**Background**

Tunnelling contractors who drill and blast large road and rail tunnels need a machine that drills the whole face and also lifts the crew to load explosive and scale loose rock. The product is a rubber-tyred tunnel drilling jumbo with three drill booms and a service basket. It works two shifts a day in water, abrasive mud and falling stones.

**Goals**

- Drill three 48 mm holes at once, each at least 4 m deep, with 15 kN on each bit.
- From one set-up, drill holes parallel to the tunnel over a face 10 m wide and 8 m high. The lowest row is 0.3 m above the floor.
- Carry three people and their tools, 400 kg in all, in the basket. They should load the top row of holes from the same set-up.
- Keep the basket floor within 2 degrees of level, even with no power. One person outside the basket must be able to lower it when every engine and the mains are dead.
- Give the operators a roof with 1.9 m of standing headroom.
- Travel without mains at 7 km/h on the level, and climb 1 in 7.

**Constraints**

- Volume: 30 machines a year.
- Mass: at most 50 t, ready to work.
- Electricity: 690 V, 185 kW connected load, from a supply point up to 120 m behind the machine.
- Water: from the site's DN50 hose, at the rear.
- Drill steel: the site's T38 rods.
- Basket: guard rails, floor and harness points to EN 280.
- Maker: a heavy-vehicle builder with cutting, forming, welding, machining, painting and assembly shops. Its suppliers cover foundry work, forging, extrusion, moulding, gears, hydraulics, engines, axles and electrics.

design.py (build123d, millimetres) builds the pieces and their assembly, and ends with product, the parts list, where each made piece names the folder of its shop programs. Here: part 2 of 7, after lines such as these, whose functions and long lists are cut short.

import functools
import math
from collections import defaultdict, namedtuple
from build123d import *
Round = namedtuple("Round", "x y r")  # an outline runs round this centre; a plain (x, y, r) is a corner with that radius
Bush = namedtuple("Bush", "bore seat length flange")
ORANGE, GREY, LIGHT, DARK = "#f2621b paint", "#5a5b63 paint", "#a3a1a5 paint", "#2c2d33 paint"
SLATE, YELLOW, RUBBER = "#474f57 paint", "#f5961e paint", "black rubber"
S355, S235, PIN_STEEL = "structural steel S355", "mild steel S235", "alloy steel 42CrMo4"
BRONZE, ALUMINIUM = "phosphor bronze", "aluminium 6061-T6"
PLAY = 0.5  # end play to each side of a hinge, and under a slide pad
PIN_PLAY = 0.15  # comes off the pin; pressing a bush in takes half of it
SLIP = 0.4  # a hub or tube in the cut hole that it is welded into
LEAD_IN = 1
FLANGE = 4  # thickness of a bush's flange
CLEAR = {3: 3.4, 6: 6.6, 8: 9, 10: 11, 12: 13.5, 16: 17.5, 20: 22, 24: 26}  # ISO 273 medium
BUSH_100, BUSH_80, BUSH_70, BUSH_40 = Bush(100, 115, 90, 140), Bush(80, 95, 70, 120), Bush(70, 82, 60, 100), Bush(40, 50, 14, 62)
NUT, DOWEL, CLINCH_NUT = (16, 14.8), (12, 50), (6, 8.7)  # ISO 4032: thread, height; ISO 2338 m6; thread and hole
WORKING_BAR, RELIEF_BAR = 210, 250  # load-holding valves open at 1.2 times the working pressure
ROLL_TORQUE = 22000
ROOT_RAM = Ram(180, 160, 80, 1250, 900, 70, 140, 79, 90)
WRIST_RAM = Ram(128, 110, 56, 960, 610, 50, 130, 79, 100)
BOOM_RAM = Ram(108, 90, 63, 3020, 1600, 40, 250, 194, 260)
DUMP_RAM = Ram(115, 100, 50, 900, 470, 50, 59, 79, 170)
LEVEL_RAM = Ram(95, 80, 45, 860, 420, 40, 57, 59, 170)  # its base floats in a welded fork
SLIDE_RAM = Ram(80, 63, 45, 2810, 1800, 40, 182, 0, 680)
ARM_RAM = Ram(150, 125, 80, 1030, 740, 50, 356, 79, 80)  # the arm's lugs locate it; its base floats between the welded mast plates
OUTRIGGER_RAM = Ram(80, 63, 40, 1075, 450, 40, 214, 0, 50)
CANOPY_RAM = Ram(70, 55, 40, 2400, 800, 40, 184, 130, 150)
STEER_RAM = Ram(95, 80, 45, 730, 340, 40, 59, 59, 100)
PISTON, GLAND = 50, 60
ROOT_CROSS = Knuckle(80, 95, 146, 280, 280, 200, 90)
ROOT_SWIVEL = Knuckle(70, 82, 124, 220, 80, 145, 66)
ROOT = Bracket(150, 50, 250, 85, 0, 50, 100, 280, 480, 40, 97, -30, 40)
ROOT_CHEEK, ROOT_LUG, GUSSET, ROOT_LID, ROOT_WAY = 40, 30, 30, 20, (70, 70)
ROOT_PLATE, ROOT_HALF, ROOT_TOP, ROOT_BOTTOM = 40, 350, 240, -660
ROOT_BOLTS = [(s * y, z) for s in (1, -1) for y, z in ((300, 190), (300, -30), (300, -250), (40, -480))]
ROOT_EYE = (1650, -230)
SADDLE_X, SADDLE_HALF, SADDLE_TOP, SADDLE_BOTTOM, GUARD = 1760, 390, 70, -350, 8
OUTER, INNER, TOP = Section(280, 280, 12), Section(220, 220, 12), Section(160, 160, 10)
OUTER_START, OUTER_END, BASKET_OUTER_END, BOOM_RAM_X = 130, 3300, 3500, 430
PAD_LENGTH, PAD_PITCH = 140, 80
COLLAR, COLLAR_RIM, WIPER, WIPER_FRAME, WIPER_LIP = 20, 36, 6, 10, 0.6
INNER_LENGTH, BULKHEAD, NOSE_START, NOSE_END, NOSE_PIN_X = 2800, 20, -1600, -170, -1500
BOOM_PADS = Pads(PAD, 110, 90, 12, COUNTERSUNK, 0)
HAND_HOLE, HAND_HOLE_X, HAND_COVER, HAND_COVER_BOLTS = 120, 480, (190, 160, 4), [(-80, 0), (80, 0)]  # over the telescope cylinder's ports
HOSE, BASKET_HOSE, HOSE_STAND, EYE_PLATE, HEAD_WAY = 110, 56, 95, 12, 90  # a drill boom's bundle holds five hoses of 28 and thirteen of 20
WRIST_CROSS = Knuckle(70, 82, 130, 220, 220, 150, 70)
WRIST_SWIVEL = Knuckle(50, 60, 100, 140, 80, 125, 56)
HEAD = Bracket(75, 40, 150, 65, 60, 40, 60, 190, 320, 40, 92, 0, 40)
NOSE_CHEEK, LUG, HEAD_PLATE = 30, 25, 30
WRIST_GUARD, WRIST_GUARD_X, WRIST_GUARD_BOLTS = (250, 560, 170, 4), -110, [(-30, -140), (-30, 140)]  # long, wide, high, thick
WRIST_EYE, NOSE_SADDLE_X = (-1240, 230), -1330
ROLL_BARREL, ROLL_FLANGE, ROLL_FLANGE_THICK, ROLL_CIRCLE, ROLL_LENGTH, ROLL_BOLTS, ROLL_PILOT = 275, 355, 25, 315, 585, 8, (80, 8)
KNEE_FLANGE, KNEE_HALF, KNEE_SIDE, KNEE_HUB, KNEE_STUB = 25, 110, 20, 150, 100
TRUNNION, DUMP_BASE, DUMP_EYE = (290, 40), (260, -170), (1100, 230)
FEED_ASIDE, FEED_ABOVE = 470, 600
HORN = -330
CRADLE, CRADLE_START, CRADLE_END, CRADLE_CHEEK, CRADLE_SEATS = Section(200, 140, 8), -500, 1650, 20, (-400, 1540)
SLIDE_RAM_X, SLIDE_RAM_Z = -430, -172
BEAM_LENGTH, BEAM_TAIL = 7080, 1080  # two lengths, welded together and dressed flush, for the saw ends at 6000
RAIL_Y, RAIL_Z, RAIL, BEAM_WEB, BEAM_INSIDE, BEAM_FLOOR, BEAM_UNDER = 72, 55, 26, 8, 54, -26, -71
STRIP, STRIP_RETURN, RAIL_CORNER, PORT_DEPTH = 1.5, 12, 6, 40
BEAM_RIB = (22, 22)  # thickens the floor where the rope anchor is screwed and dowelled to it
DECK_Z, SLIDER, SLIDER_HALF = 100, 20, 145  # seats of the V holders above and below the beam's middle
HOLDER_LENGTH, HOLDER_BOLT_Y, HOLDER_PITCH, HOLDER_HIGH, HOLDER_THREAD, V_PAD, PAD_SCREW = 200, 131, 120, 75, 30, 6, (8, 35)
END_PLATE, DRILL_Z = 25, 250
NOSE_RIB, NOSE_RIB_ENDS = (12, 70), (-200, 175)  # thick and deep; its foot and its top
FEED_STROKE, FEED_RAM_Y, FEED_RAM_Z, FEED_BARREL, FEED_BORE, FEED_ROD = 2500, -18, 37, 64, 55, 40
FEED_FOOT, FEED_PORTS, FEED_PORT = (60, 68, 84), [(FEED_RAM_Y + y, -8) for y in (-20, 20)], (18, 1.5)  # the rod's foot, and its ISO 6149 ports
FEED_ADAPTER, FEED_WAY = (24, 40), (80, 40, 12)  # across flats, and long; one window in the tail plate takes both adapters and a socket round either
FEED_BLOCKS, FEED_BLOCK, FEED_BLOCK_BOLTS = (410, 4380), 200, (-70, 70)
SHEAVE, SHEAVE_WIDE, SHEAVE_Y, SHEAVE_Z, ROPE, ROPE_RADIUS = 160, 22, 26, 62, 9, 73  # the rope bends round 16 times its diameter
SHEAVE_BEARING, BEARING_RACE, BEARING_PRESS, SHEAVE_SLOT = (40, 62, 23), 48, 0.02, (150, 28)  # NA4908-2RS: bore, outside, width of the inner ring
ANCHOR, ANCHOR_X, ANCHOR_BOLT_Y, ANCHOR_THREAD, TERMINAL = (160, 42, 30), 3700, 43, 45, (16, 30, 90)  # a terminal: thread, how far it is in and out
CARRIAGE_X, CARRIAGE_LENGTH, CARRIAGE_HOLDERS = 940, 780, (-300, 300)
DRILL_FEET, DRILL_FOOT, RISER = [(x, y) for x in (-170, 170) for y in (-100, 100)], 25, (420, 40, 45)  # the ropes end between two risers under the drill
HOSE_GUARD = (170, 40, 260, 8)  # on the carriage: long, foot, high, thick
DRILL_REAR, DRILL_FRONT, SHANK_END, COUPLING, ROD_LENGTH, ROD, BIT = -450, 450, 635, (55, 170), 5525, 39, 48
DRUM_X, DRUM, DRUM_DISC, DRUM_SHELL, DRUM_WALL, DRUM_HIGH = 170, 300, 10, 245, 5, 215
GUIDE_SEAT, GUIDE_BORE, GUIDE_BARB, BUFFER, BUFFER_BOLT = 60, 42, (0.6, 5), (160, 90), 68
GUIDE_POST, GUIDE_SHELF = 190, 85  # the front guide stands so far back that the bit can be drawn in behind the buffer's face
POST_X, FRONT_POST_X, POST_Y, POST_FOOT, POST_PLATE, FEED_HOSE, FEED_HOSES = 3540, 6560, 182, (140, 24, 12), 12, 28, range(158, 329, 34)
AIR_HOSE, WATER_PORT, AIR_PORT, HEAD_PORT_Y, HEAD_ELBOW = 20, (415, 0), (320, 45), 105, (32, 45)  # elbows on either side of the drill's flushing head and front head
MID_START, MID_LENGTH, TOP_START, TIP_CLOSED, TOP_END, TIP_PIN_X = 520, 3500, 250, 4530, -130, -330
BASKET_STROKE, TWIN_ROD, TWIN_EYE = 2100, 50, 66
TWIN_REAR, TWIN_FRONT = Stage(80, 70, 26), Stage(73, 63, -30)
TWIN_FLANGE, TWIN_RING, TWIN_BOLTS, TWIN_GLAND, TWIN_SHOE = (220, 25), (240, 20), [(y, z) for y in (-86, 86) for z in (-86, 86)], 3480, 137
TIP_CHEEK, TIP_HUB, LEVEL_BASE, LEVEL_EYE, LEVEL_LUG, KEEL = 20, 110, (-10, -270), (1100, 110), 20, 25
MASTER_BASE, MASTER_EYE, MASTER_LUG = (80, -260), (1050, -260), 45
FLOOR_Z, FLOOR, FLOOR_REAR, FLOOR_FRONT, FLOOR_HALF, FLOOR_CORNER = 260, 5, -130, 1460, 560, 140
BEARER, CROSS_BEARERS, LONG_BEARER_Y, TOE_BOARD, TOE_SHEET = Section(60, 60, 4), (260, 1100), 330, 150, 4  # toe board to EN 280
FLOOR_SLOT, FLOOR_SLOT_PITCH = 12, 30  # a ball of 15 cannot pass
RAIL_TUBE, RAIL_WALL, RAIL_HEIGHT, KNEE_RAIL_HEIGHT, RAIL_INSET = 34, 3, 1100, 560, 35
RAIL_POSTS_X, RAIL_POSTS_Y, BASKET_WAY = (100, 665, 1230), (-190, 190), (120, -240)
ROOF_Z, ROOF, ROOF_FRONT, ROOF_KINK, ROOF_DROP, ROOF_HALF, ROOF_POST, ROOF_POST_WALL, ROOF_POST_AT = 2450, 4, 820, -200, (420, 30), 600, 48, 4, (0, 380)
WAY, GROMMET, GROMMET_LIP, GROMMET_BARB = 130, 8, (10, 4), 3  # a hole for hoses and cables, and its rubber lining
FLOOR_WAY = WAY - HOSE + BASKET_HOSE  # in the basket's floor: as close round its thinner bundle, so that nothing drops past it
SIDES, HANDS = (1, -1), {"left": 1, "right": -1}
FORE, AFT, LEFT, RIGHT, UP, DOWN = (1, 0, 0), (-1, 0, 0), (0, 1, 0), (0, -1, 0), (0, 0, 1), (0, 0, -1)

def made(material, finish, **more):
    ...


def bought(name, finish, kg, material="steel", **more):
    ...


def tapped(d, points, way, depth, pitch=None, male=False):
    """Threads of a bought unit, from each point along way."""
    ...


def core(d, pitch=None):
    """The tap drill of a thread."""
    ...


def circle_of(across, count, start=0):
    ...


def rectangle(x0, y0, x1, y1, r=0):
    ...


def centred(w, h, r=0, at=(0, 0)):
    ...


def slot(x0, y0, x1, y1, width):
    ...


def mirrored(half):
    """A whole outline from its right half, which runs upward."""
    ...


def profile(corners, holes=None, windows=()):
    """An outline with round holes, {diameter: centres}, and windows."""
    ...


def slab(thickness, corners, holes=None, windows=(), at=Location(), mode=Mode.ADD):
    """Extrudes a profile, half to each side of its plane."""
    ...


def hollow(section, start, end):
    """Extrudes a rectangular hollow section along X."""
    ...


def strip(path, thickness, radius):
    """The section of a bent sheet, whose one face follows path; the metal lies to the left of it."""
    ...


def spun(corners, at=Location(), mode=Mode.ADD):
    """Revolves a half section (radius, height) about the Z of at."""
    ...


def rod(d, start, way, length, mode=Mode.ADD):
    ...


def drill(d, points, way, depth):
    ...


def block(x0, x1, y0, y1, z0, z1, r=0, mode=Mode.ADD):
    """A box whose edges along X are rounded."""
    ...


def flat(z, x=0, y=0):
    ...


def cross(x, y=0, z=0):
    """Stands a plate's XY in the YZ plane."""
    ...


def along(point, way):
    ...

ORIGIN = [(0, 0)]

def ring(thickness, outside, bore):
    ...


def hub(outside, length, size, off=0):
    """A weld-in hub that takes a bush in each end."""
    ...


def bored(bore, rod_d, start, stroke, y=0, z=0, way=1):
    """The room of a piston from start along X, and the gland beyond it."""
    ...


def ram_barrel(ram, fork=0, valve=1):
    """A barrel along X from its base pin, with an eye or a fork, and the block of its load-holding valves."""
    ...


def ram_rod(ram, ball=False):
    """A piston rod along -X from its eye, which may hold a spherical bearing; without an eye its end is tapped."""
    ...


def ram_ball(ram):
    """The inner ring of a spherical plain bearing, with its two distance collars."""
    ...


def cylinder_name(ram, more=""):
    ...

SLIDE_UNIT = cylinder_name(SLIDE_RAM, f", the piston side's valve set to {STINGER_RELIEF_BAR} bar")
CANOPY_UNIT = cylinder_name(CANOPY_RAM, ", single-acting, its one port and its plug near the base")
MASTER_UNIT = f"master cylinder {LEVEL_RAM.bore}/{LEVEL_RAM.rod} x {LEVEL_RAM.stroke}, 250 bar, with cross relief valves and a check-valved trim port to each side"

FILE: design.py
@bought(cylinder_name(WRIST_RAM, ", ball eye"), "steel", 0.6)
def make_wrist_ball():
    return ram_ball(WRIST_RAM)


@bought(cylinder_name(BOOM_RAM), DARK, 66)
def make_boom_barrel():
    return ram_barrel(BOOM_RAM, valve=0)


@bought(cylinder_name(BOOM_RAM), "chrome", 50)
def make_boom_rod():
    return ram_rod(BOOM_RAM)


@bought(cylinder_name(DUMP_RAM), DARK, 25)
def make_dump_barrel():
    return ram_barrel(DUMP_RAM, valve=-1)


@bought(cylinder_name(DUMP_RAM), "chrome", 13)
def make_dump_rod():
    return ram_rod(DUMP_RAM)


@bought(cylinder_name(LEVEL_RAM), DARK, 17)
def make_level_barrel():
    return ram_barrel(LEVEL_RAM, valve=-1)


@bought(cylinder_name(LEVEL_RAM), "chrome", 10)
def make_level_rod():
    return ram_rod(LEVEL_RAM)


@bought(MASTER_UNIT, DARK, 15)
def make_master_barrel():
    return ram_barrel(LEVEL_RAM, valve=0)


@bought(MASTER_UNIT, "chrome", 10)
def make_master_rod():
    return ram_rod(LEVEL_RAM)


@bought(SLIDE_UNIT, DARK, 34)
def make_slide_barrel():
    return ram_barrel(SLIDE_RAM, valve=0)


@bought(SLIDE_UNIT, "chrome", 30, threads=tapped(24, [(0, 0, 0)], AFT, 45))
def make_slide_rod():
    return ram_rod(SLIDE_RAM)


@bought(cylinder_name(ARM_RAM), LIGHT, 58)
def make_arm_barrel():
    return ram_barrel(ARM_RAM, valve=-1)


@bought(cylinder_name(ARM_RAM), "chrome", 38)
def make_arm_rod():
    return ram_rod(ARM_RAM)


@bought(cylinder_name(OUTRIGGER_RAM), DARK, 18)
def make_outrigger_barrel():
    return ram_barrel(OUTRIGGER_RAM, valve=0)


@bought(cylinder_name(OUTRIGGER_RAM), "chrome", 7, threads=tapped(24, [(0, 0, 0)], AFT, 45))
def make_outrigger_rod():
    return ram_rod(OUTRIGGER_RAM)


@bought(CANOPY_UNIT, DARK, 23)
def make_canopy_barrel():
    return ram_barrel(CANOPY_RAM, valve=0)


@bought(CANOPY_UNIT, "chrome", 13)
def make_canopy_rod():
    return ram_rod(CANOPY_RAM)


@bought(cylinder_name(STEER_RAM), DARK, 14)
def make_steering_barrel():
    return ram_barrel(STEER_RAM, valve=0)


@bought(cylinder_name(STEER_RAM), "chrome", 8)
def make_steering_rod():
    return ram_rod(STEER_RAM)


# ---------------------------------------------------------------- Boom root and telescope


def ear(thickness, foot, half, radius, bore):
    """An ear that stands on a plate at x = foot."""
    corners = [(foot, -half), Round(0, 0, radius), (foot, half)] if foot < 0 else [(foot, half), Round(0, 0, radius), (foot, -half)]
    with BuildPart() as part:
        slab(thickness, corners, {bore: ORIGIN})
    return part.part


@made(S355, ORANGE)
def make_boom_plate():
    with BuildPart() as part:
        slab(ROOT_PLATE, rectangle(-ROOT_HALF, ROOT_BOTTOM, ROOT_HALF, ROOT_TOP, 40), {CLEAR[24]: ROOT_BOLTS})
    return part.part


def bracket_ear(size, link):
    nose = [Round(0, y, size.ear_radius) for y in sorted({-size.ear_flat, size.ear_flat})]
    with BuildPart() as part:
        slab(size.ear, [(-size.back, -size.ear_half), *nose, (-size.back, size.ear_half)], {link.pin: ORIGIN})
    return part.part


def shelf(size, swivel, holes):
    """Carries both swivels of a tripod, and hands their load to the webs."""
    r = swivel.boss / 2 + 6
    eyes = [(size.ahead, s * size.spread) for s in (-1, 1)]
    with BuildPart() as part:
        slab(size.shelf, [(-size.back, -size.spread - r), *(Round(*eye, r) for eye in eyes), (-size.back, size.spread + r)], {swivel.pin: eyes, **holes})
    return part.part


def web(size, front, high):
    """An upright plate from the boom plate to front, between two of a bracket's level plates."""
    with BuildPart() as part:
        slab(size.web, rectangle(-size.back, -high / 2, front, high / 2))
    return part.part


def web_front(size, swivel):
    return size.ahead - swivel.boss / 2 - 5


def spine_high(size, link, swivel):
    return size.drop - size.shelf - size.ear - (link.tall + swivel.tall) / 2


@made(S355, ORANGE)
def make_root_ear():
    return bracket_ear(ROOT, ROOT_CROSS)


@made(S355, ORANGE)
def make_root_shelf():
    return shelf(ROOT, ROOT_SWIVEL, {})


@made(S355, ORANGE)
def make_root_ear_web():
    return web(ROOT, ROOT.web_front, ROOT_CROSS.tall)


@made(S355, ORANGE)
def make_root_spine():
    return web(ROOT, ROOT.spine_front, spine_high(ROOT, ROOT_CROSS, ROOT_SWIVEL))


@made(S355, ORANGE)
def make_root_shelf_web():
    return web(ROOT, web_front(ROOT, ROOT_SWIVEL), ROOT_SWIVEL.tall)


def wall_points(section, x):
    """The middle of each wall of a tube at x, and the way out there."""
    return [((x, y * section.w / 2, z * section.h / 2), (0, y, z)) for y, z in ((0, 1), (0, -1), (1, 0), (-1, 0))]


def pad_seat(at, way, turn):
    """The plane of a pad's bolts on a tube's wall."""
    return Plane(Plane(at, x_dir=FORE, z_dir=way).location * Rot(0, 0, turn))


def wall_holes(section, d, x, turn=0):
    """Two holes for a pad in each wall of a tube."""
    for at, way in wall_points(section, x):
        drill(d, [pad_seat(at, way, turn).from_local_coords(p) for p in PAD_HOLES], -Vector(way), section.wall + 1)


def pad_holes(section, mouth, pads=BOOM_PADS):
    wall_holes(section, CLEAR[pads.bolt], mouth - math.copysign(pads.back, mouth), pads.turn)


def tail_holes(section, tail, pads=BOOM_PADS):
    wall_holes(section, pads.screw[0], tail + pads.tail)


def pin_holes(section, d, x, z=0):
    drill(d, [(x, -section.w / 2, z)], LEFT, section.w)


def outer_tube(end, pin_z=0):
    with BuildPart() as part:
        hollow(OUTER, OUTER_START, end)
        pad_holes(OUTER, end)
        pin_holes(OUTER, BOOM_RAM.pin, BOOM_RAM_X, pin_z)
        for d, points in ((HAND_HOLE, ORIGIN), (10, HAND_COVER_BOLTS)):
            drill(d, [(HAND_HOLE_X + x, y, OUTER.h / 2) for x, y in points], DOWN, OUTER.wall)
    return part.part


@made(S355, ORANGE)
def make_outer_tube():
    return outer_tube(OUTER_END)


@made(S235, ORANGE)
def make_hand_hole_cover():
    with BuildPart() as part:
        slab(HAND_COVER[2], centred(*HAND_COVER[:2], 40), {CLEAR[10]: HAND_COVER_BOLTS})
    return part.part


@made(S355, ORANGE)
def make_root_lid():  # keeps the tube square where the cheeks twist it
    inside = OUTER.w - 2 * OUTER.wall - SLIP
    with BuildPart() as part:
        slab(ROOT_LID, centred(inside, inside, OUTER.wall), {50: [ROOT_WAY]})
    return part.part


def root_cheek(pin_z):
    with BuildPart() as part:
        slab(ROOT_CHEEK, [Round(0, 0, 95), (560, -105, 80), Round(740, 0, 30), (560, 105, 80)], {ROOT_CROSS.pin: ORIGIN, BOOM_RAM.pin: [(BOOM_RAM_X, pin_z)]})
    return part.part


@made(S355, ORANGE)
def make_root_cheek():
    return root_cheek(0)


@made(S355, ORANGE)
def make_root_saddle():
    inner = OUTER.w / 2 + SLIP / 2
    with BuildPart() as part:
        slab(ROOT_LUG, mirrored([(110, -OUTER.h / 2 - 70, 60), (180, SADDLE_BOTTOM, 40), (SADDLE_HALF, SADDLE_BOTTOM, 40), (SADDLE_HALF, SADDLE_TOP), (inner, SADDLE_TOP),
            (inner, -OUTER.h / 2, 2 * OUTER.wall - 1)]))
    return part.part


@made(S355, ORANGE)
def make_root_lug():
    return ear(ROOT_LUG, SADDLE_X - ROOT_EYE[0], 100, 70, ROOT_RAM.pin)


@made(S355, ORANGE)
def make_root_gusset():
    with BuildPart() as part:
        slab(GUSSET, [(0, 0), (750, 0), (750, 6), (0, SADDLE_HALF - OUTER.w / 2 - 10)])
    return part.part


@made(S355, ORANGE)
def make_guard_side():
    with BuildPart() as part:
        slab(GUARD, [(SADDLE_X, SADDLE_BOTTOM + 40), (SADDLE_X, SADDLE_TOP), (1080, SADDLE_TOP, 100), (720, -90, 80), (760, -300, 80), (1150, -340, 200)],
            {110: [ROOT_EYE]})
    return part.part


@made(S355, ORANGE)
def make_guard_top():
    wide = SADDLE_HALF - GUARD - OUTER.w / 2
    with BuildPart() as part:
        slab(GUARD, [(820, 0), (SADDLE_X, 0), (SADDLE_X, wide), (1120, wide), (820, 30)])
    return part.part


def collar_bolts(section):
    reach = section.w / 2 + COLLAR_RIM / 2 - 4
    return [(y * reach, z * reach) for y in SIDES for z in SIDES]


def collar(section):
    """Its window is cut to the measured size of the batch of tube."""
    size = section.w + 2 * COLLAR_RIM
    with BuildPart() as part:
        slab(COLLAR, centred(size, size, 22), {12: collar_bolts(section)}, [centred(section.w + SLIP, section.h + SLIP, 2 * section.wall)])
    return part.part


def half_frame(thickness, section, inner, gap):
    """The upper half of a frame round the tube that slides in section."""
    out, a = section.w / 2 + COLLAR_RIM, inner.w / 2 + gap
    with BuildPart() as part:
        slab(thickness, [(a, PLAY), (out, PLAY), (out, out, 22), (-out, out, 22), (-out, PLAY), (-a, PLAY), (-a, a, 2 * inner.wall + gap), (a, a, 2 * inner.wall + gap)],
             {CLEAR[12]: [p for p in collar_bolts(section) if p[1] > 0]})
    return part.part


@made(S355, ORANGE)
def make_outer_collar():
    return collar(OUTER)


@made("rubber NBR", RUBBER)
def make_outer_wiper():
    return half_frame(WIPER, OUTER, INNER, -WIPER_LIP)


@made(S355, ORANGE)
def make_outer_wiper_frame():
    return half_frame(WIPER_FRAME, OUTER, INNER, 5)


PAD_HOLES = [(s * PAD_PITCH / 2, 0) for s in SIDES]


def pad_sink(pads):
    """Across the countersink of a tail pad's screw."""
    return pads.screw[2] + 2 * pads.screw[3]


def slide_pad(inner, at_tail=False, pads=BOOM_PADS):
    """As wide as the flat of the inner tube, so that it bears near the corners and takes the twist."""
    sink = pad_sink(pads) / 2
    with BuildPart() as part:
        slab(pads.thick, centred(PAD_LENGTH, 10 * ((inner.w - 4 * inner.wall) // 10)), {CLEAR[pads.screw[0]] if at_tail else pads.bolt: PAD_HOLES})
        for x, _ in PAD_HOLES * at_tail:
            spun([(0, -sink), (sink, 0), (0, 0)], at=flat(pads.thick / 2, x), mode=Mode.SUBTRACT)
    return part.part


@made(BRONZE, "bronze")
def make_mouth_pad():
    return slide_pad(INNER)


@made(BRONZE, "bronze")
def make_tail_pad():
    return slide_pad(INNER, True)


@made(S355, ORANGE)
def make_hose_eye():
    with BuildPart() as part:
        slab(EYE_PLATE, [(-45, 0), (45, 0), Round(0, HOSE_STAND, WAY / 2 + 16)], {WAY: [(0, HOSE_STAND)]})
    return part.part


@made(S355, SLATE)
def make_inner_tube():
    with BuildPart() as part:
        hollow(INNER, 0, INNER_LENGTH)
        tail_holes(INNER, 0)
    return part.part


@made(S355, ORANGE)
def make_bulkhead():
    with BuildPart() as part:
        slab(BULKHEAD, centred(INNER.w + 36, INNER.h + 36, 40), windows=[centred(INNER.w - 23, 110, 12)])
    return part.part


@made(S355, ORANGE)
def make_nose_tube():
    with BuildPart() as part:
        hollow(INNER, NOSE_START, NOSE_END)
        pin_holes(INNER, BOOM_RAM.pin, NOSE_PIN_X)
    return part.part


@made(S355, ORANGE)
def make_nose_lid():
    with BuildPart() as part:
        slab(10, centred(INNER.w - 10, INNER.h - 10, 20), {20: ORIGIN})
    return part.part


@made(S355, ORANGE)
def make_nose_cheek():
    with BuildPart() as part:
        slab(NOSE_CHEEK, [Round(0, 0, 75), (-480, 80, 60), Round(-640, 0, 25), (-480, -80, 60)], {WRIST_CROSS.pin: ORIGIN})
    return part.part


@made(S355, ORANGE)
def make_nose_saddle():
    inner = INNER.w / 2 + SLIP / 2
    with BuildPart() as part:
        slab(LUG, mirrored([(inner, INNER.h / 2, 2 * INNER.wall - 1), (inner, -85), (150, -85, 20), (262, 130, 60), (262, 320, 20)]))
    return part.part


@made(S355, ORANGE)
def make_nose_lug():
    return ear(LUG, NOSE_SADDLE_X - WRIST_EYE[0], 75, 54, WRIST_RAM.pin)


@made(S355, ORANGE)
def make_nose_gusset():
    with BuildPart() as part:
        slab(LUG, [(0, 0), (0, 205), (-60, 205, 40), (NOSE_START + LUG - NOSE_SADDLE_X, 20), (NOSE_START + LUG - NOSE_SADDLE_X, 0)])
    return part.part


# ---------------------------------------------------------------- Wrist and cradle

ROLL_HOLES = circle_of(ROLL_CIRCLE, ROLL_BOLTS, 180 / ROLL_BOLTS)
ROLL_UNIT = f"helical rotary actuator, 360 degrees, {ROLL_TORQUE // 1000} kNm at {WORKING_BAR} bar, with bearings, holding valves and encoder"


@made(S355, ORANGE)
def make_head_plate():
    with BuildPart() as part:
        slab(HEAD_PLATE, mirrored([(185, -185, 90), (185, 110, 80), (250, 200, 40), (250, 425, 10)]), {20: ROLL_HOLES, ROLL_PILOT[0]: ORIGIN, HEAD_WAY: [(0, HEAD.drop)]})
    return part.part


@made(S355, ORANGE)
def make_head_ear():
    return bracket_ear(HEAD, WRIST_CROSS)


@made(S355, ORANGE)
def make_head_shelf():
    return shelf(HEAD, WRIST_SWIVEL, {56: ORIGIN, 10: WRIST_GUARD_BOLTS})  # the large hole lets a socket through to the bolt of the upright pin


@made(S355, ORANGE)
def make_head_ear_web():
    return web(HEAD, HEAD.web_front, WRIST_CROSS.tall)


@made(S355, ORANGE)
def make_head_spine():
    return web(HEAD, HEAD.spine_front, spine_high(HEAD, WRIST_CROSS, WRIST_SWIVEL))


@made(S355, ORANGE)
def make_head_shelf_web():
    return web(HEAD, web_front(HEAD, WRIST_SWIVEL), WRIST_SWIVEL.tall)


@made(S235, DARK)
def make_wrist_guard():
    """Keeps falling stones off the roll flange and its hoses."""
    length, wide, high, thick = WRIST_GUARD
    with BuildPart() as part:
        slab(length, strip([(wide / 2, high), (wide / 2, 0), (-wide / 2, 0), (-wide / 2, high)], thick, 12), at=cross(WRIST_GUARD_X))
        drill(CLEAR[10], [(*p, 0) for p in WRIST_GUARD_BOLTS], DOWN, thick)
    return part.part


@bought(ROLL_UNIT, ORANGE, 165)
def make_roll_housing():
    r, end = ROLL_BARREL / 2, ROLL_LENGTH - ROLL_FLANGE_THICK - PLAY
    with BuildPart() as part:
        spun([(0, 0), (ROLL_FLANGE / 2, 0), (ROLL_FLANGE / 2, ROLL_FLANGE_THICK), (r, ROLL_FLANGE_THICK), (r, end), (60, end), (60, end - 100), (75, end - 100), (75, 60),
            (0, 60)], at=cross(0))
        rod(ROLL_PILOT[0] - PIN_PLAY, (0, 0, 0), AFT, ROLL_PILOT[1])
        block(170, 330, -35, 35, r - 10, r + 30, 5)
        drill(CLEAR[20], [(0, *p) for p in ROLL_HOLES], FORE, ROLL_FLANGE_THICK)
    return part.part


@bought(ROLL_UNIT, ORANGE, 65)
def make_roll_shaft():
    back, gap = ROLL_LENGTH - ROLL_FLANGE_THICK, PIN_PLAY
    with BuildPart() as part:
        spun([(0, 60 + gap), (75 - gap, 60 + gap), (75 - gap, back - 100 - PLAY - gap), (60 - gap, back - 100 - PLAY - gap), (60 - gap, back), (ROLL_FLANGE / 2, back),
              (ROLL_FLANGE / 2, ROLL_LENGTH), (0, ROLL_LENGTH)], at=cross(0))
        rod(ROLL_PILOT[0] - PIN_PLAY, (ROLL_LENGTH, 0, 0), FORE, ROLL_PILOT[1])
        drill(CLEAR[20], [(back, *p) for p in ROLL_HOLES], FORE, ROLL_FLANGE_THICK)
    return part.part


DUMP_PIVOT = (TRUNNION[0] + DUMP_BASE[0], TRUNNION[1] + DUMP_BASE[1])
CRADLE_HALF = CRADLE.w / 2 + CRADLE_CHEEK
KNEE_OUT = KNEE_HALF + 15  # the hubs stand so far out on the free side
KNEE_HUB_LENGTH = KNEE_OUT + FEED_ASIDE - CRADLE_HALF - FLANGE - 2 * PLAY
KNEE_STUB_LENGTH = KNEE_OUT + FEED_ASIDE - DUMP_RAM.base / 2 - PLAY
TRUNNION_GRIP = KNEE_OUT + FEED_ASIDE + CRADLE_HALF + FLANGE + 2 * PLAY
STUB_GRIP = KNEE_STUB_LENGTH + DUMP_RAM.base + 2 * PLAY


@made(S355, ORANGE)
def make_knee_flange():
    with BuildPart() as part:
        slab(KNEE_FLANGE, centred(ROLL_FLANGE + 10, ROLL_FLANGE + 10, 70), {20: ROLL_HOLES, ROLL_PILOT[0]: ORIGIN})
    return part.part


@made(S355, ORANGE)
def make_knee_side():
    with BuildPart() as part:
        slab(KNEE_SIDE, [(KNEE_FLANGE, -150), Round(*DUMP_PIVOT, KNEE_STUB / 2 + KNEE_SIDE + 2), (TRUNNION[0] + 100, 150, 90), (KNEE_FLANGE, 150)],
            {KNEE_HUB + SLIP: [TRUNNION], KNEE_STUB + SLIP: [DUMP_PIVOT]})
    return part.part


@made(S355, ORANGE)
def make_knee_brace():  # ties the free ends of hub and stub, between which the dump cylinder pushes
    eyes = {KNEE_HUB: TRUNNION, KNEE_STUB: DUMP_PIVOT}
    with BuildPart() as part:
        slab(KNEE_SIDE, [Round(*at, d / 2 + KNEE_SIDE + 2) for d, at in eyes.items()], {d + SLIP: [at] for d, at in eyes.items()})
    return part.part


@made(S355, ORANGE)
def make_knee_web():
    with BuildPart() as part:
        slab(15, rectangle(KNEE_FLANGE, KNEE_SIDE - KNEE_HALF, TRUNNION[0] + 30, KNEE_HALF - KNEE_SIDE))
    return part.part


@made(S355, ORANGE)
def make_knee_hub():
    with BuildPart() as part:
        slab(KNEE_HUB_LENGTH, KNEE_HUB, {BUSH_100.bore: ORIGIN})
    return part.part


@made(S355, ORANGE)
def make_knee_stub():
    with BuildPart() as part:
        slab(KNEE_STUB_LENGTH, KNEE_STUB, {DUMP_RAM.pin: ORIGIN})
    return part.part


@made(S355, ORANGE)
def make_hose_horn():
    drop = DUMP_PIVOT[1] - HORN
    with BuildPart() as part:
        slab(EYE_PLATE, [Round(0, -drop, WAY / 2 + 18), (45, -KNEE_STUB / 2), (-45, -KNEE_STUB / 2)], {WAY: [(0, -drop)]})
    return part.part


CRADLE_TOP = FEED_ABOVE - DECK_Z - SLIDER
CRADLE_Z = CRADLE_TOP - CRADLE.h / 2


@made(S355, ORANGE)
def make_cradle_tube():
    with BuildPart() as part:
        hollow(CRADLE, CRADLE_START, CRADLE_END)
        pin_holes(CRADLE, SLIDE_RAM.pin, SLIDE_RAM_X, FEED_ABOVE + SLIDE_RAM_Z - CRADLE_Z)
    return part.part


@made(S355, ORANGE)
def make_cradle_cheek():
    with BuildPart() as part:
        slab(CRADLE_CHEEK, [Round(0, 0, 105), (190, CRADLE_Z - 130, 200), (480, CRADLE_Z - 50, 40), (480, CRADLE_TOP - 25, 20), (-260, CRADLE_TOP - 25, 20),
            (-260, CRADLE_Z - 50, 60)], {KNEE_HUB + SLIP: ORIGIN})
    return part.part


@made(S355, ORANGE)
def make_cradle_hub():
    return hub(KNEE_HUB, 2 * CRADLE_HALF, BUSH_100)


@made(S355, ORANGE)
def make_cradle_lug():
    foot = CRADLE_TOP - CRADLE.h - DUMP_EYE[1]
    with BuildPart() as part:
        slab(LUG, [(-260, foot), (-260, foot - 20), Round(0, 0, 58), (170, -20, 50), (230, foot)], {DUMP_RAM.pin: ORIGIN})
    return part.part


@made(S355, ORANGE)
def make_cradle_lid():
    with BuildPart() as part:
        slab(10, centred(CRADLE.w - 6, CRADLE.h - 6, 14), {SLIDE_RAM.barrel + 1: [(0, FEED_ABOVE + SLIDE_RAM_Z - CRADLE_Z)]})
    return part.part


def holder_bolts(*middles):
    return [(x + s * HOLDER_PITCH / 2, y * HOLDER_BOLT_Y) for x in middles for s in SIDES for y in SIDES]


@made(S355, ORANGE)
def make_cradle_seat():
    with BuildPart() as part:
        slab(SLIDER, centred(HOLDER_LENGTH, 2 * SLIDER_HALF + 10, 10), {CLEAR[12]: holder_bolts(0)})
    return part.part


# ---------------------------------------------------------------- Feed

RAIL_PORTS = [(y * RAIL_Y, z * RAIL_Z) for y in SIDES for z in SIDES]
RAIL_TIP = RAIL_Y + RAIL + STRIP * math.sqrt(2)
WEB_Y = BEAM_INSIDE + BEAM_WEB
ANCHOR_BOLTS, ANCHOR_DOWELS = [(x, ANCHOR_BOLT_Y) for x in (-65, -15, 15, 65)], [(x, ANCHOR_BOLT_Y) for x in (-40, 40)]
POST_BOLTS = [s * (POST_FOOT[0] / 2 - 20) for s in SIDES]
FEED_UNIT = f"feed cylinder {FEED_BORE}/{FEED_ROD} x {FEED_STROKE}, 250 bar, fed through its rod from two ports in its foot, with sheave journals and stroke sensor"
DRILL_UNIT = "hydraulic rock drill, 18 kW, 60 Hz, rotation motor 700 Nm, 340 rpm, T38 shank, with elbows for flushing water and lubricating air, those of one side plugged"


def beam_section():
    """An open channel for the cylinder over a closed chamber, with four V rails that are cored for the end bolts."""
    neck, inner = RAIL - (RAIL_Y - WEB_Y), RAIL - (RAIL_Y - BEAM_INSIDE)
    foot = -BEAM_UNDER - RAIL_Z

    def rail(z):
        return [(RAIL_Y, z - RAIL, RAIL_CORNER), (RAIL_Y + RAIL, z, RAIL_CORNER), (RAIL_Y, z + RAIL, RAIL_CORNER)]

    half = [(RAIL_Y - RAIL + foot, BEAM_UNDER, 2), *rail(-RAIL_Z), (WEB_Y, neck - RAIL_Z, 1), (WEB_Y, RAIL_Z - neck, 1), *rail(RAIL_Z), (BEAM_INSIDE, RAIL_Z + inner, 4),
        (BEAM_INSIDE, BEAM_FLOOR, 2)]
    rib_y, rib_z = BEAM_INSIDE - BEAM_RIB[0], BEAM_FLOOR - BEAM_RIB[1]
    chamber = [(BEAM_INSIDE, BEAM_UNDER + BEAM_WEB, 3), (BEAM_INSIDE, rib_z, 3), (rib_y, rib_z, 3), (rib_y, BEAM_FLOOR - BEAM_WEB, 3)]
    return profile(mirrored(half), {core(16): RAIL_PORTS}, [mirrored(chamber)])


@made(ALUMINIUM, "aluminium")
def make_feed_beam():
    with BuildPart() as part:
        extrude(cross(BEAM_TAIL) * beam_section(), BEAM_LENGTH - BEAM_TAIL, dir=FORE)
        drill(16, [(BEAM_LENGTH, *p) for p in RAIL_PORTS], AFT, PORT_DEPTH)
        drill(10, [(ANCHOR_X + x, y, BEAM_FLOOR) for x, y in ANCHOR_BOLTS], DOWN, BEAM_RIB[1])
        drill(DOWEL[0], [(ANCHOR_X + x, y, BEAM_FLOOR) for x, y in ANCHOR_DOWELS], DOWN, BEAM_RIB[1])
        drill(8, [(post + x, WEB_Y, 0) for post in (POST_X, FRONT_POST_X) for x in POST_BOLTS], RIGHT, BEAM_WEB)
        drill(8, [(POST_X + x, -WEB_Y, 0) for x in POST_BOLTS], LEFT, BEAM_WEB)
    return part.part


@made(ALUMINIUM, "aluminium")
def make_feed_beam_tail():
    with BuildPart() as part:
        extrude(cross(0) * beam_section(), BEAM_TAIL, dir=FORE)
        drill(16, [(0, *p) for p in RAIL_PORTS], FORE, PORT_DEPTH)
    return part.part


@made("stainless steel 304", "stainless steel")
def make_wear_strip():
    """In one length, slid onto its rail and shut in by the end plates."""
    back = STRIP_RETURN / math.sqrt(2)
    with BuildPart() as part:
        slab(BEAM_LENGTH - 2 * PLAY, strip([(-back, RAIL - back), (0, RAIL), (RAIL, 0), (0, -RAIL), (-back, back - RAIL)], STRIP, RAIL_CORNER), at=cross(0))
    return part.part


V_TIP = RAIL_TIP + 0.4
V_BACK = V_TIP + V_PAD * math.sqrt(2)
V_TONGUE = [(V_BACK - 4, -4), (V_BACK + 7, -7), (V_BACK + 7, 7), (V_BACK - 4, 4)]
V_PAD_SECTION = [(V_TIP, 0), (V_TIP - 20, -20), (V_BACK - 24, -24), *V_TONGUE, (V_BACK - 24, 24), (V_TIP - 20, 20)]
HOLDER_TOP, HOLDER_LOW, HOLDER_MOUTH = DECK_Z - RAIL_Z, DECK_Z - RAIL_Z - HOLDER_HIGH, V_BACK - 22
PAD_POCKET, DRILL_POINT = 7, 0.3  # for the tip of the screw that keeps a pad from sliding out
V_HOLDER_SECTION = [(HOLDER_MOUTH, HOLDER_LOW, 2), (SLIDER_HALF, HOLDER_LOW, 3), (SLIDER_HALF, HOLDER_TOP, 3), (HOLDER_MOUTH, HOLDER_TOP, 2), (HOLDER_MOUTH, 22),
    *V_TONGUE[::-1], (HOLDER_MOUTH, -22)]


@made("TPU", "#d9b521 plastic")
def make_v_pad():
    with BuildPart() as part:
        slab(HOLDER_LENGTH, V_PAD_SECTION, at=cross(0))
        r = PAD_SCREW[0] / 2
        spun([(0, 0), (r, 0), (r, PAD_POCKET), (0, PAD_POCKET + DRILL_POINT * PAD_SCREW[0])], at=along((0, V_TONGUE[1][0], 0), RIGHT), mode=Mode.SUBTRACT)
    return part.part


@made(ALUMINIUM, "aluminium")
def make_v_holder():
    with BuildPart() as part:
        slab(HOLDER_LENGTH, V_HOLDER_SECTION, at=cross(0))
        for d, depth in ((core(12), HOLDER_HIGH), (12, HOLDER_THREAD)):
            drill(d, [(s * HOLDER_PITCH / 2, HOLDER_BOLT_Y, HOLDER_TOP) for s in SIDES], DOWN, depth)
        drill(PAD_SCREW[0], [(0, SLIDER_HALF, 0)], RIGHT, PAD_SCREW[1])
    return part.part


@made(S355, ORANGE)
def make_tail_plate():
    with BuildPart() as part:
        slab(END_PLATE, centred(220, 186, 20), {CLEAR[16]: RAIL_PORTS, CLEAR[20]: [(FEED_RAM_Y, FEED_RAM_Z)]}, [centred(*FEED_WAY, (FEED_RAM_Y, FEED_PORTS[0][1]))])
    return part.part


GUIDE_BUSH = Bush(GUIDE_BORE, GUIDE_SEAT, END_PLATE + PLAY + GUIDE_BARB[1], GUIDE_SEAT + 14)
BUFFER_BOLTS = [(s * BUFFER_BOLT, DRILL_Z) for s in SIDES]

SHELF_HALF = GUIDE_POST / 2 + 10


@made(S355, ORANGE)
def make_nose_plate():
    with BuildPart() as part:
        slab(END_PLATE, mirrored([(135, -210, 20), (135, 130, 40), Round(0, DRILL_Z, 88)]),
             {CLEAR[16]: RAIL_PORTS, CLEAR[12]: BUFFER_BOLTS, CLEAR[24]: [(0, SLIDE_RAM_Z)], GUIDE_SEAT: [(0, DRILL_Z)]})
    return part.part


@made(S355, ORANGE)
def make_nose_rib():
    """Carries the buffer's push past the beam to the rod of the feed extension."""
    (thick, deep), (foot, top) = NOSE_RIB, NOSE_RIB_ENDS
    with BuildPart() as part:
        slab(thick, [(0, foot), (0, top), (-thick, top), (-deep, DECK_Z + SLIDER + thick, 20), (-deep, BEAM_UNDER, 60), (-thick, foot)])
    return part.part


@made(S355, ORANGE)
def make_guide_shelf():
    with BuildPart() as part:
        slab(SLIDER, rectangle(-GUIDE_SHELF, -SHELF_HALF, 0, SHELF_HALF))
    return part.part


@bought("rubber nose buffer 160 x 90, bonded to a tapped steel ring", "#7d7f86 rubber", 3, "rubber", threads=tapped(12, [(s * BUFFER_BOLT, 0, 0) for s in SIDES], UP, 22))
def make_nose_buffer():
    with BuildPart() as part:
        spun([(35, 0), (BUFFER[0] / 2, 0), (BUFFER[0] / 2, BUFFER[1], 30), (35, BUFFER[1], 8)])
        drill(12, [(s * BUFFER_BOLT, 0, 0) for s in SIDES], UP, 22)
    return part.part


@made("PA6", "black plastic")
def make_guide_bush():
    """Driven in until its barb springs out behind the plate, since wet nylon keeps no press fit."""
    inner, seat, end, c = GUIDE_BORE / 2, GUIDE_SEAT / 2, -GUIDE_BUSH.length, LEAD_IN
    barb, land = seat + GUIDE_BARB[0], end + GUIDE_BARB[1]
    with BuildPart() as part:
        spun([(inner, end + c), (inner + c, end), (seat - c / 2, end), (barb, land - c), (barb, land), (seat, land), (seat, 0), (GUIDE_BUSH.flange / 2, 0),
              (GUIDE_BUSH.flange / 2, FLANGE), (inner + c, FLANGE), (inner, FLANGE - c)])
    return part.part


FEED_BLOCK_TAPS = [(x + dx, FEED_RAM_Y, DECK_Z) for x in FEED_BLOCKS for dx in FEED_BLOCK_BOLTS]
JOURNAL_END = SHEAVE_Y + SHEAVE_BEARING[2] / 2
JOURNAL_TAPS = [(x, JOURNAL_END, SHEAVE_Z) for x in FEED_BLOCKS]
FEED_GLAND = FEED_BLOCKS[0] - FEED_BLOCK / 2
FEED_FLOOR = FEED_GLAND + GLAND + PISTON + FEED_STROKE


@bought(FEED_UNIT, DARK, 40, threads=tapped(12, FEED_BLOCK_TAPS, DOWN, 25) + tapped(12, JOURNAL_TAPS, RIGHT, 24))
def make_feed_barrel():
    with BuildPart() as part:
        rod(FEED_BARREL, (FEED_BLOCKS[0], FEED_RAM_Y, FEED_RAM_Z), FORE, FEED_BLOCKS[1] - FEED_BLOCKS[0])
        for x in FEED_BLOCKS:
            block(x - FEED_BLOCK / 2, x + FEED_BLOCK / 2, FEED_RAM_Y - FEED_BARREL / 2 - 1, JOURNAL_END - SHEAVE_BEARING[2], FEED_RAM_Z - FEED_BARREL / 2 - 1, DECK_Z, 4)
            rod(SHEAVE_BEARING[0], (x, JOURNAL_END, SHEAVE_Z), RIGHT, SHEAVE_BEARING[2])
        drill(12, FEED_BLOCK_TAPS, DOWN, 25)
        drill(12, JOURNAL_TAPS, RIGHT, 24)
        bored(FEED_BORE, FEED_ROD, FEED_FLOOR, FEED_STROKE, FEED_RAM_Y, FEED_RAM_Z, -1)
    return part.part


@bought(FEED_UNIT, "chrome", 24, threads=tapped(20, [(0, FEED_RAM_Y, FEED_RAM_Z)], FORE, 40) + tapped(FEED_PORT[0], [(0, *p) for p in FEED_PORTS], FORE, 20, FEED_PORT[1]))
def make_feed_rod():
    with BuildPart() as part:
        rod(FEED_ROD, (0, FEED_RAM_Y, FEED_RAM_Z), FORE, FEED_FLOOR)
        rod(FEED_BORE - 2 * PIN_PLAY, (FEED_FLOOR, FEED_RAM_Y, FEED_RAM_Z), AFT, PISTON)
        slab(FEED_FOOT[0], centred(*FEED_FOOT[1:], 6), at=cross(FEED_FOOT[0] / 2, FEED_RAM_Y, FEED_RAM_Z - 18))
        drill(20, [(0, FEED_RAM_Y, FEED_RAM_Z)], FORE, 40)
        drill(FEED_PORT[0], [(0, *p) for p in FEED_PORTS], FORE, 20)
    return part.part


@made(PIN_STEEL, "zinc steel")
def make_sheave():
    r, h, groove, bore = SHEAVE / 2, SHEAVE_WIDE / 2, ROPE / 2 + 0.5, SHEAVE_BEARING[1] / 2 - BEARING_PRESS / 2
    with BuildPart() as part:
        spun([(bore + LEAD_IN, -h), (r, -h), (r, -groove), Round(ROPE_RADIUS, 0, -groove), (r, groove), (r, h), (bore + LEAD_IN, h), (bore, h - LEAD_IN),
            (bore, LEAD_IN - h)])
    return part.part


SHEAVE_UNIT = "sealed needle bearing NA4908-2RS, {} x {} x {}".format(*SHEAVE_BEARING)


@bought(SHEAVE_UNIT, "steel", 0.16)
def make_sheave_outer_ring():
    return ring(SHEAVE_WIDE, SHEAVE_BEARING[1], BEARING_RACE + PIN_PLAY)


@bought(SHEAVE_UNIT, "steel", 0.09)
def make_sheave_inner_ring():
    return ring(SHEAVE_BEARING[2], BEARING_RACE, SHEAVE_BEARING[0])


ANCHOR_Y = BEAM_INSIDE - 2 - ANCHOR[1]
ROPE_OVER = SHEAVE_Z - ROPE_RADIUS - BEAM_FLOOR


@made(S355, "zinc steel")
def make_rope_anchor():
    with BuildPart() as part:
        block(-ANCHOR[0] / 2, ANCHOR[0] / 2, ANCHOR_Y, ANCHOR_Y + ANCHOR[1], 0, ANCHOR[2])
        drill(CLEAR[10], [(*p, 0) for p in ANCHOR_BOLTS], UP, ANCHOR[2])
        drill(DOWEL[0], [(*p, 0) for p in ANCHOR_DOWELS], UP, ANCHOR[2])
        drill(core(TERMINAL[0]), [(-ANCHOR[0] / 2, SHEAVE_Y, ROPE_OVER)], FORE, ANCHOR[0])
        for s in SIDES:
            drill(TERMINAL[0], [(s * ANCHOR[0] / 2, SHEAVE_Y, ROPE_OVER)], (-s, 0, 0), ANCHOR_THREAD)
    return part.part


@bought(f"swaged swivel terminal M{TERMINAL[0]} with lock nut, on a compacted wire rope {ROPE} of 75 kN", "zinc steel", 0.25,
    threads=tapped(TERMINAL[0], [(0, 0, 0)], DOWN, TERMINAL[1], male=True))
def make_rope_terminal():  # screwed in until the rope is taut
    d, inside, outside = TERMINAL
    with BuildPart() as part:
        rod(d, (0, 0, -inside), UP, inside + outside)
        for z in (4, 30):
            slab(8, circle_of(27.7, 6), at=flat(z))
    return part.part


@made(ALUMINIUM, "aluminium")
def make_carriage():
    with BuildPart() as part:
        slab(SLIDER, centred(CARRIAGE_LENGTH, 2 * SLIDER_HALF + 10, 15),
             {CLEAR[12]: holder_bolts(*CARRIAGE_HOLDERS), CLEAR[16]: DRILL_FEET, 10: ANCHOR_BOLTS, DOWEL[0]: ANCHOR_DOWELS})
    return part.part


@made(S355, "zinc steel")
def make_drill_riser():
    with BuildPart() as part:
        slab(RISER[2], centred(*RISER[:2]), {CLEAR[16]: [(x, 0) for x, _ in DRILL_FEET[::2]]})
    return part.part


@made(S235, ORANGE)
def make_hose_guard():
    """Shields the drill's hose fittings; it is held by the bolts of a V holder."""
    length, foot, high, thick = HOSE_GUARD
    with BuildPart() as part:
        slab(length, strip([(-foot / 2, 0), (foot, 0), (foot, high)], thick, 1.5 * thick), at=cross(0))
        fillet(part.edges().filter_by(Axis.Y).group_by(Axis.Z)[-1], 50)
        drill(CLEAR[12], [(s * HOLDER_PITCH / 2, 0, 0) for s in SIDES], UP, thick)
    return part.part


BLOCK_HOLES = [(x, FEED_RAM_Y) for x in FEED_BLOCK_BOLTS] + holder_bolts(0)
SHEAVE_WINDOW = centred(*SHEAVE_SLOT, 4, (0, SHEAVE_Y))


@made(S355, ORANGE)
def make_guide_slider():
    with BuildPart() as part:
        slab(SLIDER, centred(FEED_BLOCK + 20, 2 * SLIDER_HALF + 10, 15), {CLEAR[12]: BLOCK_HOLES}, [SHEAVE_WINDOW])
    return part.part


@made(S355, ORANGE)
def make_guide_post():
    foot, half, over = DECK_Z + SLIDER - DRILL_Z, GUIDE_POST / 2, SHEAVE_Z + SHEAVE / 2 + 5 - DRILL_Z
    near, far = (SHEAVE_Y + s * SHEAVE_SLOT[1] / 2 for s in (-1, 1))  # a notch passes the sheave
    with BuildPart() as part:
        slab(END_PLATE, [(-half, foot), (near, foot), (near, over, 4), (far, over, 4), (far, foot), (half, foot), (half, foot + 20), (56, foot + 70, 30), Round(0, 20, 56),
                         (-56, foot + 70, 30), (-half, foot + 20)], {GUIDE_SEAT: ORIGIN})
    return part.part


DRUM_AT = DRUM_X - FEED_BLOCKS[0]
DRUM_GRIP = DRUM_HIGH + 2 * (DRUM_DISC + FLANGE) + 2 * PLAY


@made(S355, ORANGE)
def make_drum_slider():
    with BuildPart() as part:
        slab(SLIDER, rectangle(DRUM_AT - 110, -SLIDER_HALF - 5, FEED_BLOCK / 2 + 10, SLIDER_HALF + 5, 15), {CLEAR[12]: [*BLOCK_HOLES, (DRUM_AT, 0)]}, [SHEAVE_WINDOW])
    return part.part


@made(S235, DARK)
def make_drum_disc():
    with BuildPart() as part:
        slab(DRUM_DISC, DRUM, {BUSH_40.seat: ORIGIN, 44: circle_of(150, 6)})
    return part.part


@made(S235, DARK)
def make_drum_shell():
    with BuildPart() as part:
        slab(DRUM_HIGH, DRUM_SHELL, {DRUM_SHELL - 2 * DRUM_WALL: ORIGIN})
    return part.part


@made(S355, ORANGE)
def make_hose_post():
    half, top = POST_FOOT[1] / 2, FEED_HOSES[-1]
    start, inner, outer = WEB_Y + POST_FOOT[2], POST_Y - 28, POST_Y + 30
    with BuildPart() as part:
        slab(POST_PLATE, [(start, -half), (outer, -half, 40), (outer, top + 45, 20), (inner, top + 45, 20), (inner, half, 6), (start, half)],
             windows=[slot(POST_Y, FEED_HOSES[0], POST_Y, top, FEED_HOSE + 4)])
    return part.part


@made(S355, ORANGE)
def make_hose_post_foot():
    with BuildPart() as part:
        slab(POST_FOOT[2], centred(*POST_FOOT[:2]), {CLEAR[8]: [(x, 0) for x in POST_BOLTS]})
    return part.part


DRILL_BASE = DECK_Z + SLIDER + RISER[2] - DRILL_Z
T38, R32 = {"d": 38, "pitch": 15.6}, {"d": 32, "pitch": 12.7}  # drill steel threads; they are left-handed, and the steel is hollow for the flushing water
BIT_THREAD = 60


@bought(DRILL_UNIT, DARK, 164)
def make_rock_drill():
    with BuildPart() as part:
        block(-210, 210, -120, 120, DRILL_BASE, DRILL_BASE + DRILL_FOOT)  # foot
        block(DRILL_REAR, -340, -72, 72, -105, 70, 25)  # back head
        block(-340, 40, -78, 78, DRILL_BASE + 5, 78, 18)  # cylinder
        block(40, 130, -70, 70, DRILL_BASE + 5, 72, 18)  # intermediate part
        block(130, 290, -80, 80, DRILL_BASE + 5, 150, 55)  # gearbox
        spun([(0, 290), (75, 290), (75, 350), (58, 390), (58, DRILL_FRONT), (0, DRILL_FRONT)], at=cross(0))  # flushing head
        rod(84, (130, 0, 104), AFT, 210)  # rotation motor
        for x, way in ((-270, LEFT), (-270, RIGHT), (-40, RIGHT)):  # accumulators
            spun([(0, 70), (58, 70), (58, 112, 25), (0, 112)], at=along((x, 0, 5), way))
        for y in SIDES:  # side bolts
            rod(22, (DRILL_REAR + 20, y * 72, -70), FORE, 740)
        for x, z in (WATER_PORT, AIR_PORT):  # elbows
            reach = HEAD_PORT_Y + HEAD_ELBOW[0] / 2
            rod(HEAD_ELBOW[0], (x, -reach, z), LEFT, 2 * reach)
            for y in SIDES:
                rod(22, (x, y * HEAD_PORT_Y, z), AFT, HEAD_ELBOW[1])
        drill(CLEAR[16], [(*p, DRILL_BASE) for p in DRILL_FEET], UP, DRILL_FOOT)
        drill(45, [(DRILL_FRONT, 0, 0)], AFT, 100)
        drill(60, [(DRILL_FRONT - 100, 0, 0)], AFT, 100)
    return part.part


@bought(DRILL_UNIT, "steel", 6, threads=tapped(T38["d"], [(SHANK_END, 0, 0)], AFT, COUPLING[1] / 2, T38["pitch"], True))
def make_drill_shank():
    with BuildPart() as part:
        rod(60 - 2 * PIN_PLAY, (DRILL_FRONT - 100 - PLAY, 0, 0), AFT, 100 - 2 * PLAY)
        rod(45 - 2 * PIN_PLAY, (DRILL_FRONT - 110, 0, 0), FORE, SHANK_END - COUPLING[1] / 2 - DRILL_FRONT + 110)
        rod(T38["d"], (SHANK_END, 0, 0), AFT, COUPLING[1])
    return part.part


@bought("T38 coupling sleeve 55 x 170", "blackened steel", 1.7, threads=tapped(T38["d"], [(-COUPLING[1] / 2, 0, 0)], FORE, COUPLING[1], T38["pitch"]))
def make_rod_coupling():
    with BuildPart() as part:
        slab(COUPLING[1], COUPLING[0], {T38["d"]: ORIGIN}, at=cross(0))
    return part.part


@bought("drifter rod T38 - round 39 - R32, 5525 long", "#8d8b88 steel", 45,
        threads=tapped(T38["d"], [(0, 0, 0)], FORE, COUPLING[1] / 2, T38["pitch"], True) + tapped(R32["d"], [(ROD_LENGTH, 0, 0)], AFT, BIT_THREAD, R32["pitch"], True))
def make_drill_rod():
    tail, tip, r, neck = T38["d"] / 2, R32["d"] / 2, ROD / 2, ROD_LENGTH - BIT_THREAD - 5
    with BuildPart() as part:
        spun([(0, 0), (tail, 0), (tail, COUPLING[1] / 2 + 10), (r, COUPLING[1] / 2 + 15), (r, neck - 10), (tip, neck), (tip, ROD_LENGTH), (0, ROD_LENGTH)], at=cross(0))
    return part.part


@bought("button bit R32, 48 mm", "#b9922e steel", 0.75, threads=tapped(R32["d"], [(-BIT_THREAD, 0, 0)], FORE, BIT_THREAD, R32["pitch"]))
def make_drill_bit():
    bore, skirt = R32["d"] / 2, BIT / 2 - 1.5
    with BuildPart() as part:
        spun([(bore, -BIT_THREAD), (skirt, -BIT_THREAD), (skirt, 0), (BIT / 2, 22), (BIT / 2 - 8, 28), (0, 28), (0, 0), (bore, 0)], at=cross(0))
        for y, z in circle_of(22, 4):
            spun([(0, 26), (4.5, 26), (4.5, 30), (2, 33), (0, 33)], at=cross(0, y, z))
    return part.part


# ---------------------------------------------------------------- Basket boom and basket

TOP_TAIL = MID_START + TOP_START - TIP_CLOSED
KEEL_Y = TOP.w / 2 + TIP_CHEEK + FLANGE + PLAY
LEVEL_LUG_Y = (LEVEL_RAM.head + LEVEL_LUG) / 2 + PLAY
TWIN_UNIT = (f"twin telescope cylinder {TWIN_REAR.bore}/{TWIN_ROD} and {TWIN_FRONT.bore}/{TWIN_ROD} x {BASKET_STROKE}, 250 bar, fed through its rear rod, "
             "with flange, guide shoe, load-holding valves and stroke sensors")
TWIN_TAIL, TWIN_LENGTH = -TWIN_RING[1] - TWIN_FLANGE[1], GLAND + PISTON + BASKET_STROKE
TWIN_FLOORS = TWIN_TAIL + TWIN_LENGTH, TWIN_GLAND - TWIN_LENGTH  # of its rear and its front bore
FLOOR_MIDDLE, FLOOR_LENGTH, FLOOR_TOP = (FLOOR_REAR + FLOOR_FRONT) / 2, FLOOR_FRONT - FLOOR_REAR, FLOOR_Z + FLOOR
PENDANT_AT, PENDANT_BOLTS, PENDANT_STAND = (960, 446, 800), (-120, 120), 10


@made(S355, ORANGE)
def make_basket_outer_tube():
    return outer_tube(BASKET_OUTER_END, TWIN_REAR.off)


@made(S355, ORANGE)
def make_basket_cheek():
    return root_cheek(TWIN_REAR.off)


@made(S355, ORANGE)
def make_master_horn():  # it hooks round the tube's end, which swings past it
    boss = ROOT_CROSS.boss / 2 - 1
    with BuildPart() as part:
        slab(LEVEL_LUG, [(-85, 0), (-85, MASTER_BASE[1], 120), Round(*MASTER_BASE, MASTER_LUG), (30, -205, 20), (55, -125, 60), (100, -60, 40), (100, 0)],
             {LEVEL_RAM.pin: [MASTER_BASE]})
        slab(LEVEL_LUG, 2 * boss, mode=Mode.SUBTRACT)
        slab(LEVEL_LUG, rectangle(-100, -boss - 15, -30, 0), mode=Mode.SUBTRACT)
    return part.part


@made(S355, ORANGE)
def make_master_lug():
    return ear(LEVEL_LUG, -MASTER_EYE[1] - OUTER.h / 2, 170, MASTER_LUG, LEVEL_RAM.pin)


@made(S355, SLATE)
def make_basket_middle_tube():
    with BuildPart() as part:
        hollow(INNER, 0, MID_LENGTH)
        tail_holes(INNER, 0)
        pad_holes(INNER, MID_LENGTH)
    return part.part


@made(S355, SLATE)
def make_twin_ring():
    size, thick = TWIN_RING
    with BuildPart() as part:
        slab(thick, centred(size, size, 30), {16: TWIN_BOLTS}, [centred(TWIN_SHOE + 5, TWIN_SHOE + 5, 14)])
    return part.part


@made(S355, SLATE)
def make_basket_top_tube():
    with BuildPart() as part:
        hollow(TOP, TOP_TAIL, TOP_END)
        tail_holes(TOP, TOP_TAIL)
        pin_holes(TOP, BOOM_RAM.pin, TIP_PIN_X, TWIN_FRONT.off)
    return part.part


@made(BRONZE, "bronze")
def make_narrow_mouth_pad():
    return slide_pad(TOP)


@made(BRONZE, "bronze")
def make_narrow_tail_pad():
    return slide_pad(TOP, True)


@made(S355, ORANGE)
def make_middle_collar():
    return collar(INNER)


@made("rubber NBR", RUBBER)
def make_middle_wiper():
    return half_frame(WIPER, INNER, TOP, -WIPER_LIP)


@made(S355, ORANGE)
def make_middle_wiper_frame():
    return half_frame(WIPER_FRAME, INNER, TOP, 5)


@bought(TWIN_UNIT, DARK, 78)
def make_twin_barrel():
    (size, thick), middle = TWIN_FLANGE, (TWIN_REAR.off + TWIN_FRONT.off) / 2
    with BuildPart() as part:
        slab(thick, centred(size, size, 20), {CLEAR[16]: TWIN_BOLTS}, at=cross(TWIN_TAIL + thick / 2))
        for stage, end in ((TWIN_REAR, TWIN_FLOORS[0] + 30), (TWIN_FRONT, TWIN_GLAND)):
            rod(stage.barrel, (TWIN_TAIL, stage.off, stage.off), FORE, end - TWIN_TAIL)
        rod(30, (TWIN_TAIL, middle, middle), FORE, TWIN_LENGTH)
        slab(GLAND, centred(TWIN_SHOE, TWIN_SHOE, 14), at=cross(TWIN_GLAND - GLAND / 2))
        for stage, floor, way in zip((TWIN_REAR, TWIN_FRONT), TWIN_FLOORS, (-1, 1)):
            bored(stage.bore, TWIN_ROD, floor, BASKET_STROKE, stage.off, stage.off, way)
    return part.part


def twin_rod(stage, length, wide):
    """A piston rod along X, whose axis meets that of its eye."""
    with BuildPart() as part:
        rod(TWIN_ROD, (0, stage.off, 0), FORE, length)
        rod(stage.bore - 2 * PIN_PLAY, (length, stage.off, 0), AFT, PISTON)
        rod(TWIN_EYE, (0, -wide / 2, 0), LEFT, wide)
        drill(BOOM_RAM.pin, [(0, -wide / 2, 0)], LEFT, wide)
    return part.part


@bought(TWIN_UNIT, "chrome", 38)
def make_twin_rear_rod():
    return twin_rod(TWIN_REAR, MID_START + TWIN_FLOORS[0] - BOOM_RAM_X, BOOM_RAM.base)


@bought(TWIN_UNIT, "chrome", 40)
def make_twin_front_rod():
    return twin_rod(TWIN_FRONT, TIP_CLOSED + TIP_PIN_X - MID_START - TWIN_FLOORS[1], TOP.w - 2 * TOP.wall - 2)


@made(S355, ORANGE)
def make_tip_cheek():
    with BuildPart() as part:
        slab(TIP_CHEEK, [Round(0, 0, 80), (-470, 55, 30), (-470, -70, 30)], {TIP_HUB + SLIP: ORIGIN, BOOM_RAM.pin: [(TIP_PIN_X, TWIN_FRONT.off)]})
    return part.part


@made(S355, ORANGE)
def make_tip_hub():
    return hub(TIP_HUB, TOP.w + 2 * TIP_CHEEK, BUSH_70)


@made(S355, ORANGE)
def make_tip_lug():
    with BuildPart() as part:
        slab(LEVEL_LUG, [(-440, -TOP.h / 2), (-440, -TOP.h / 2 - 20), Round(*LEVEL_BASE, 46), (TOP_END - 5, -TOP.h / 2)], {LEVEL_RAM.pin: [LEVEL_BASE]})
    return part.part


RAIL_POSTS = [(x, s * (FLOOR_HALF - RAIL_INSET)) for x in RAIL_POSTS_X for s in SIDES]
RAIL_POSTS += [(x, y) for x in (FLOOR_REAR + RAIL_INSET, FLOOR_FRONT - RAIL_INSET) for y in RAIL_POSTS_Y]


@made(S235, ORANGE)
def make_basket_floor():
    slots = [slot(x, s * 30, x, s * 300, FLOOR_SLOT) for x in range(1220, 1380, FLOOR_SLOT_PITCH) for s in SIDES]
    slots += [slot(x, s * y, x + 330, s * y, FLOOR_SLOT) for x in (330, 710) for y in range(375, 480, FLOOR_SLOT_PITCH) for s in SIDES]
    drains = RAIL_POSTS + [(ROOF_POST_AT[0], s * ROOF_POST_AT[1]) for s in SIDES]  # they also vent the closed posts for welding
    with BuildPart() as part:
        slab(FLOOR, rectangle(FLOOR_REAR, -FLOOR_HALF, FLOOR_FRONT, FLOOR_HALF, FLOOR_CORNER), {FLOOR_WAY: [BASKET_WAY], FLOOR_SLOT: drains}, slots)
    return part.part


def length_of(section, length):
    with BuildPart() as part:
        hollow(section, 0, length)
    return part.part


@made(S235, ORANGE)
def make_cross_bearer():
    return length_of(BEARER, 2 * FLOOR_HALF - 20)


@made(S235, ORANGE)
def make_long_bearer():
    return length_of(BEARER, CROSS_BEARERS[1] - CROSS_BEARERS[0] - BEARER.w)


BEARER_UNDER, KEEL_NOSE = FLOOR_Z - BEARER.h, CROSS_BEARERS[1] + 100
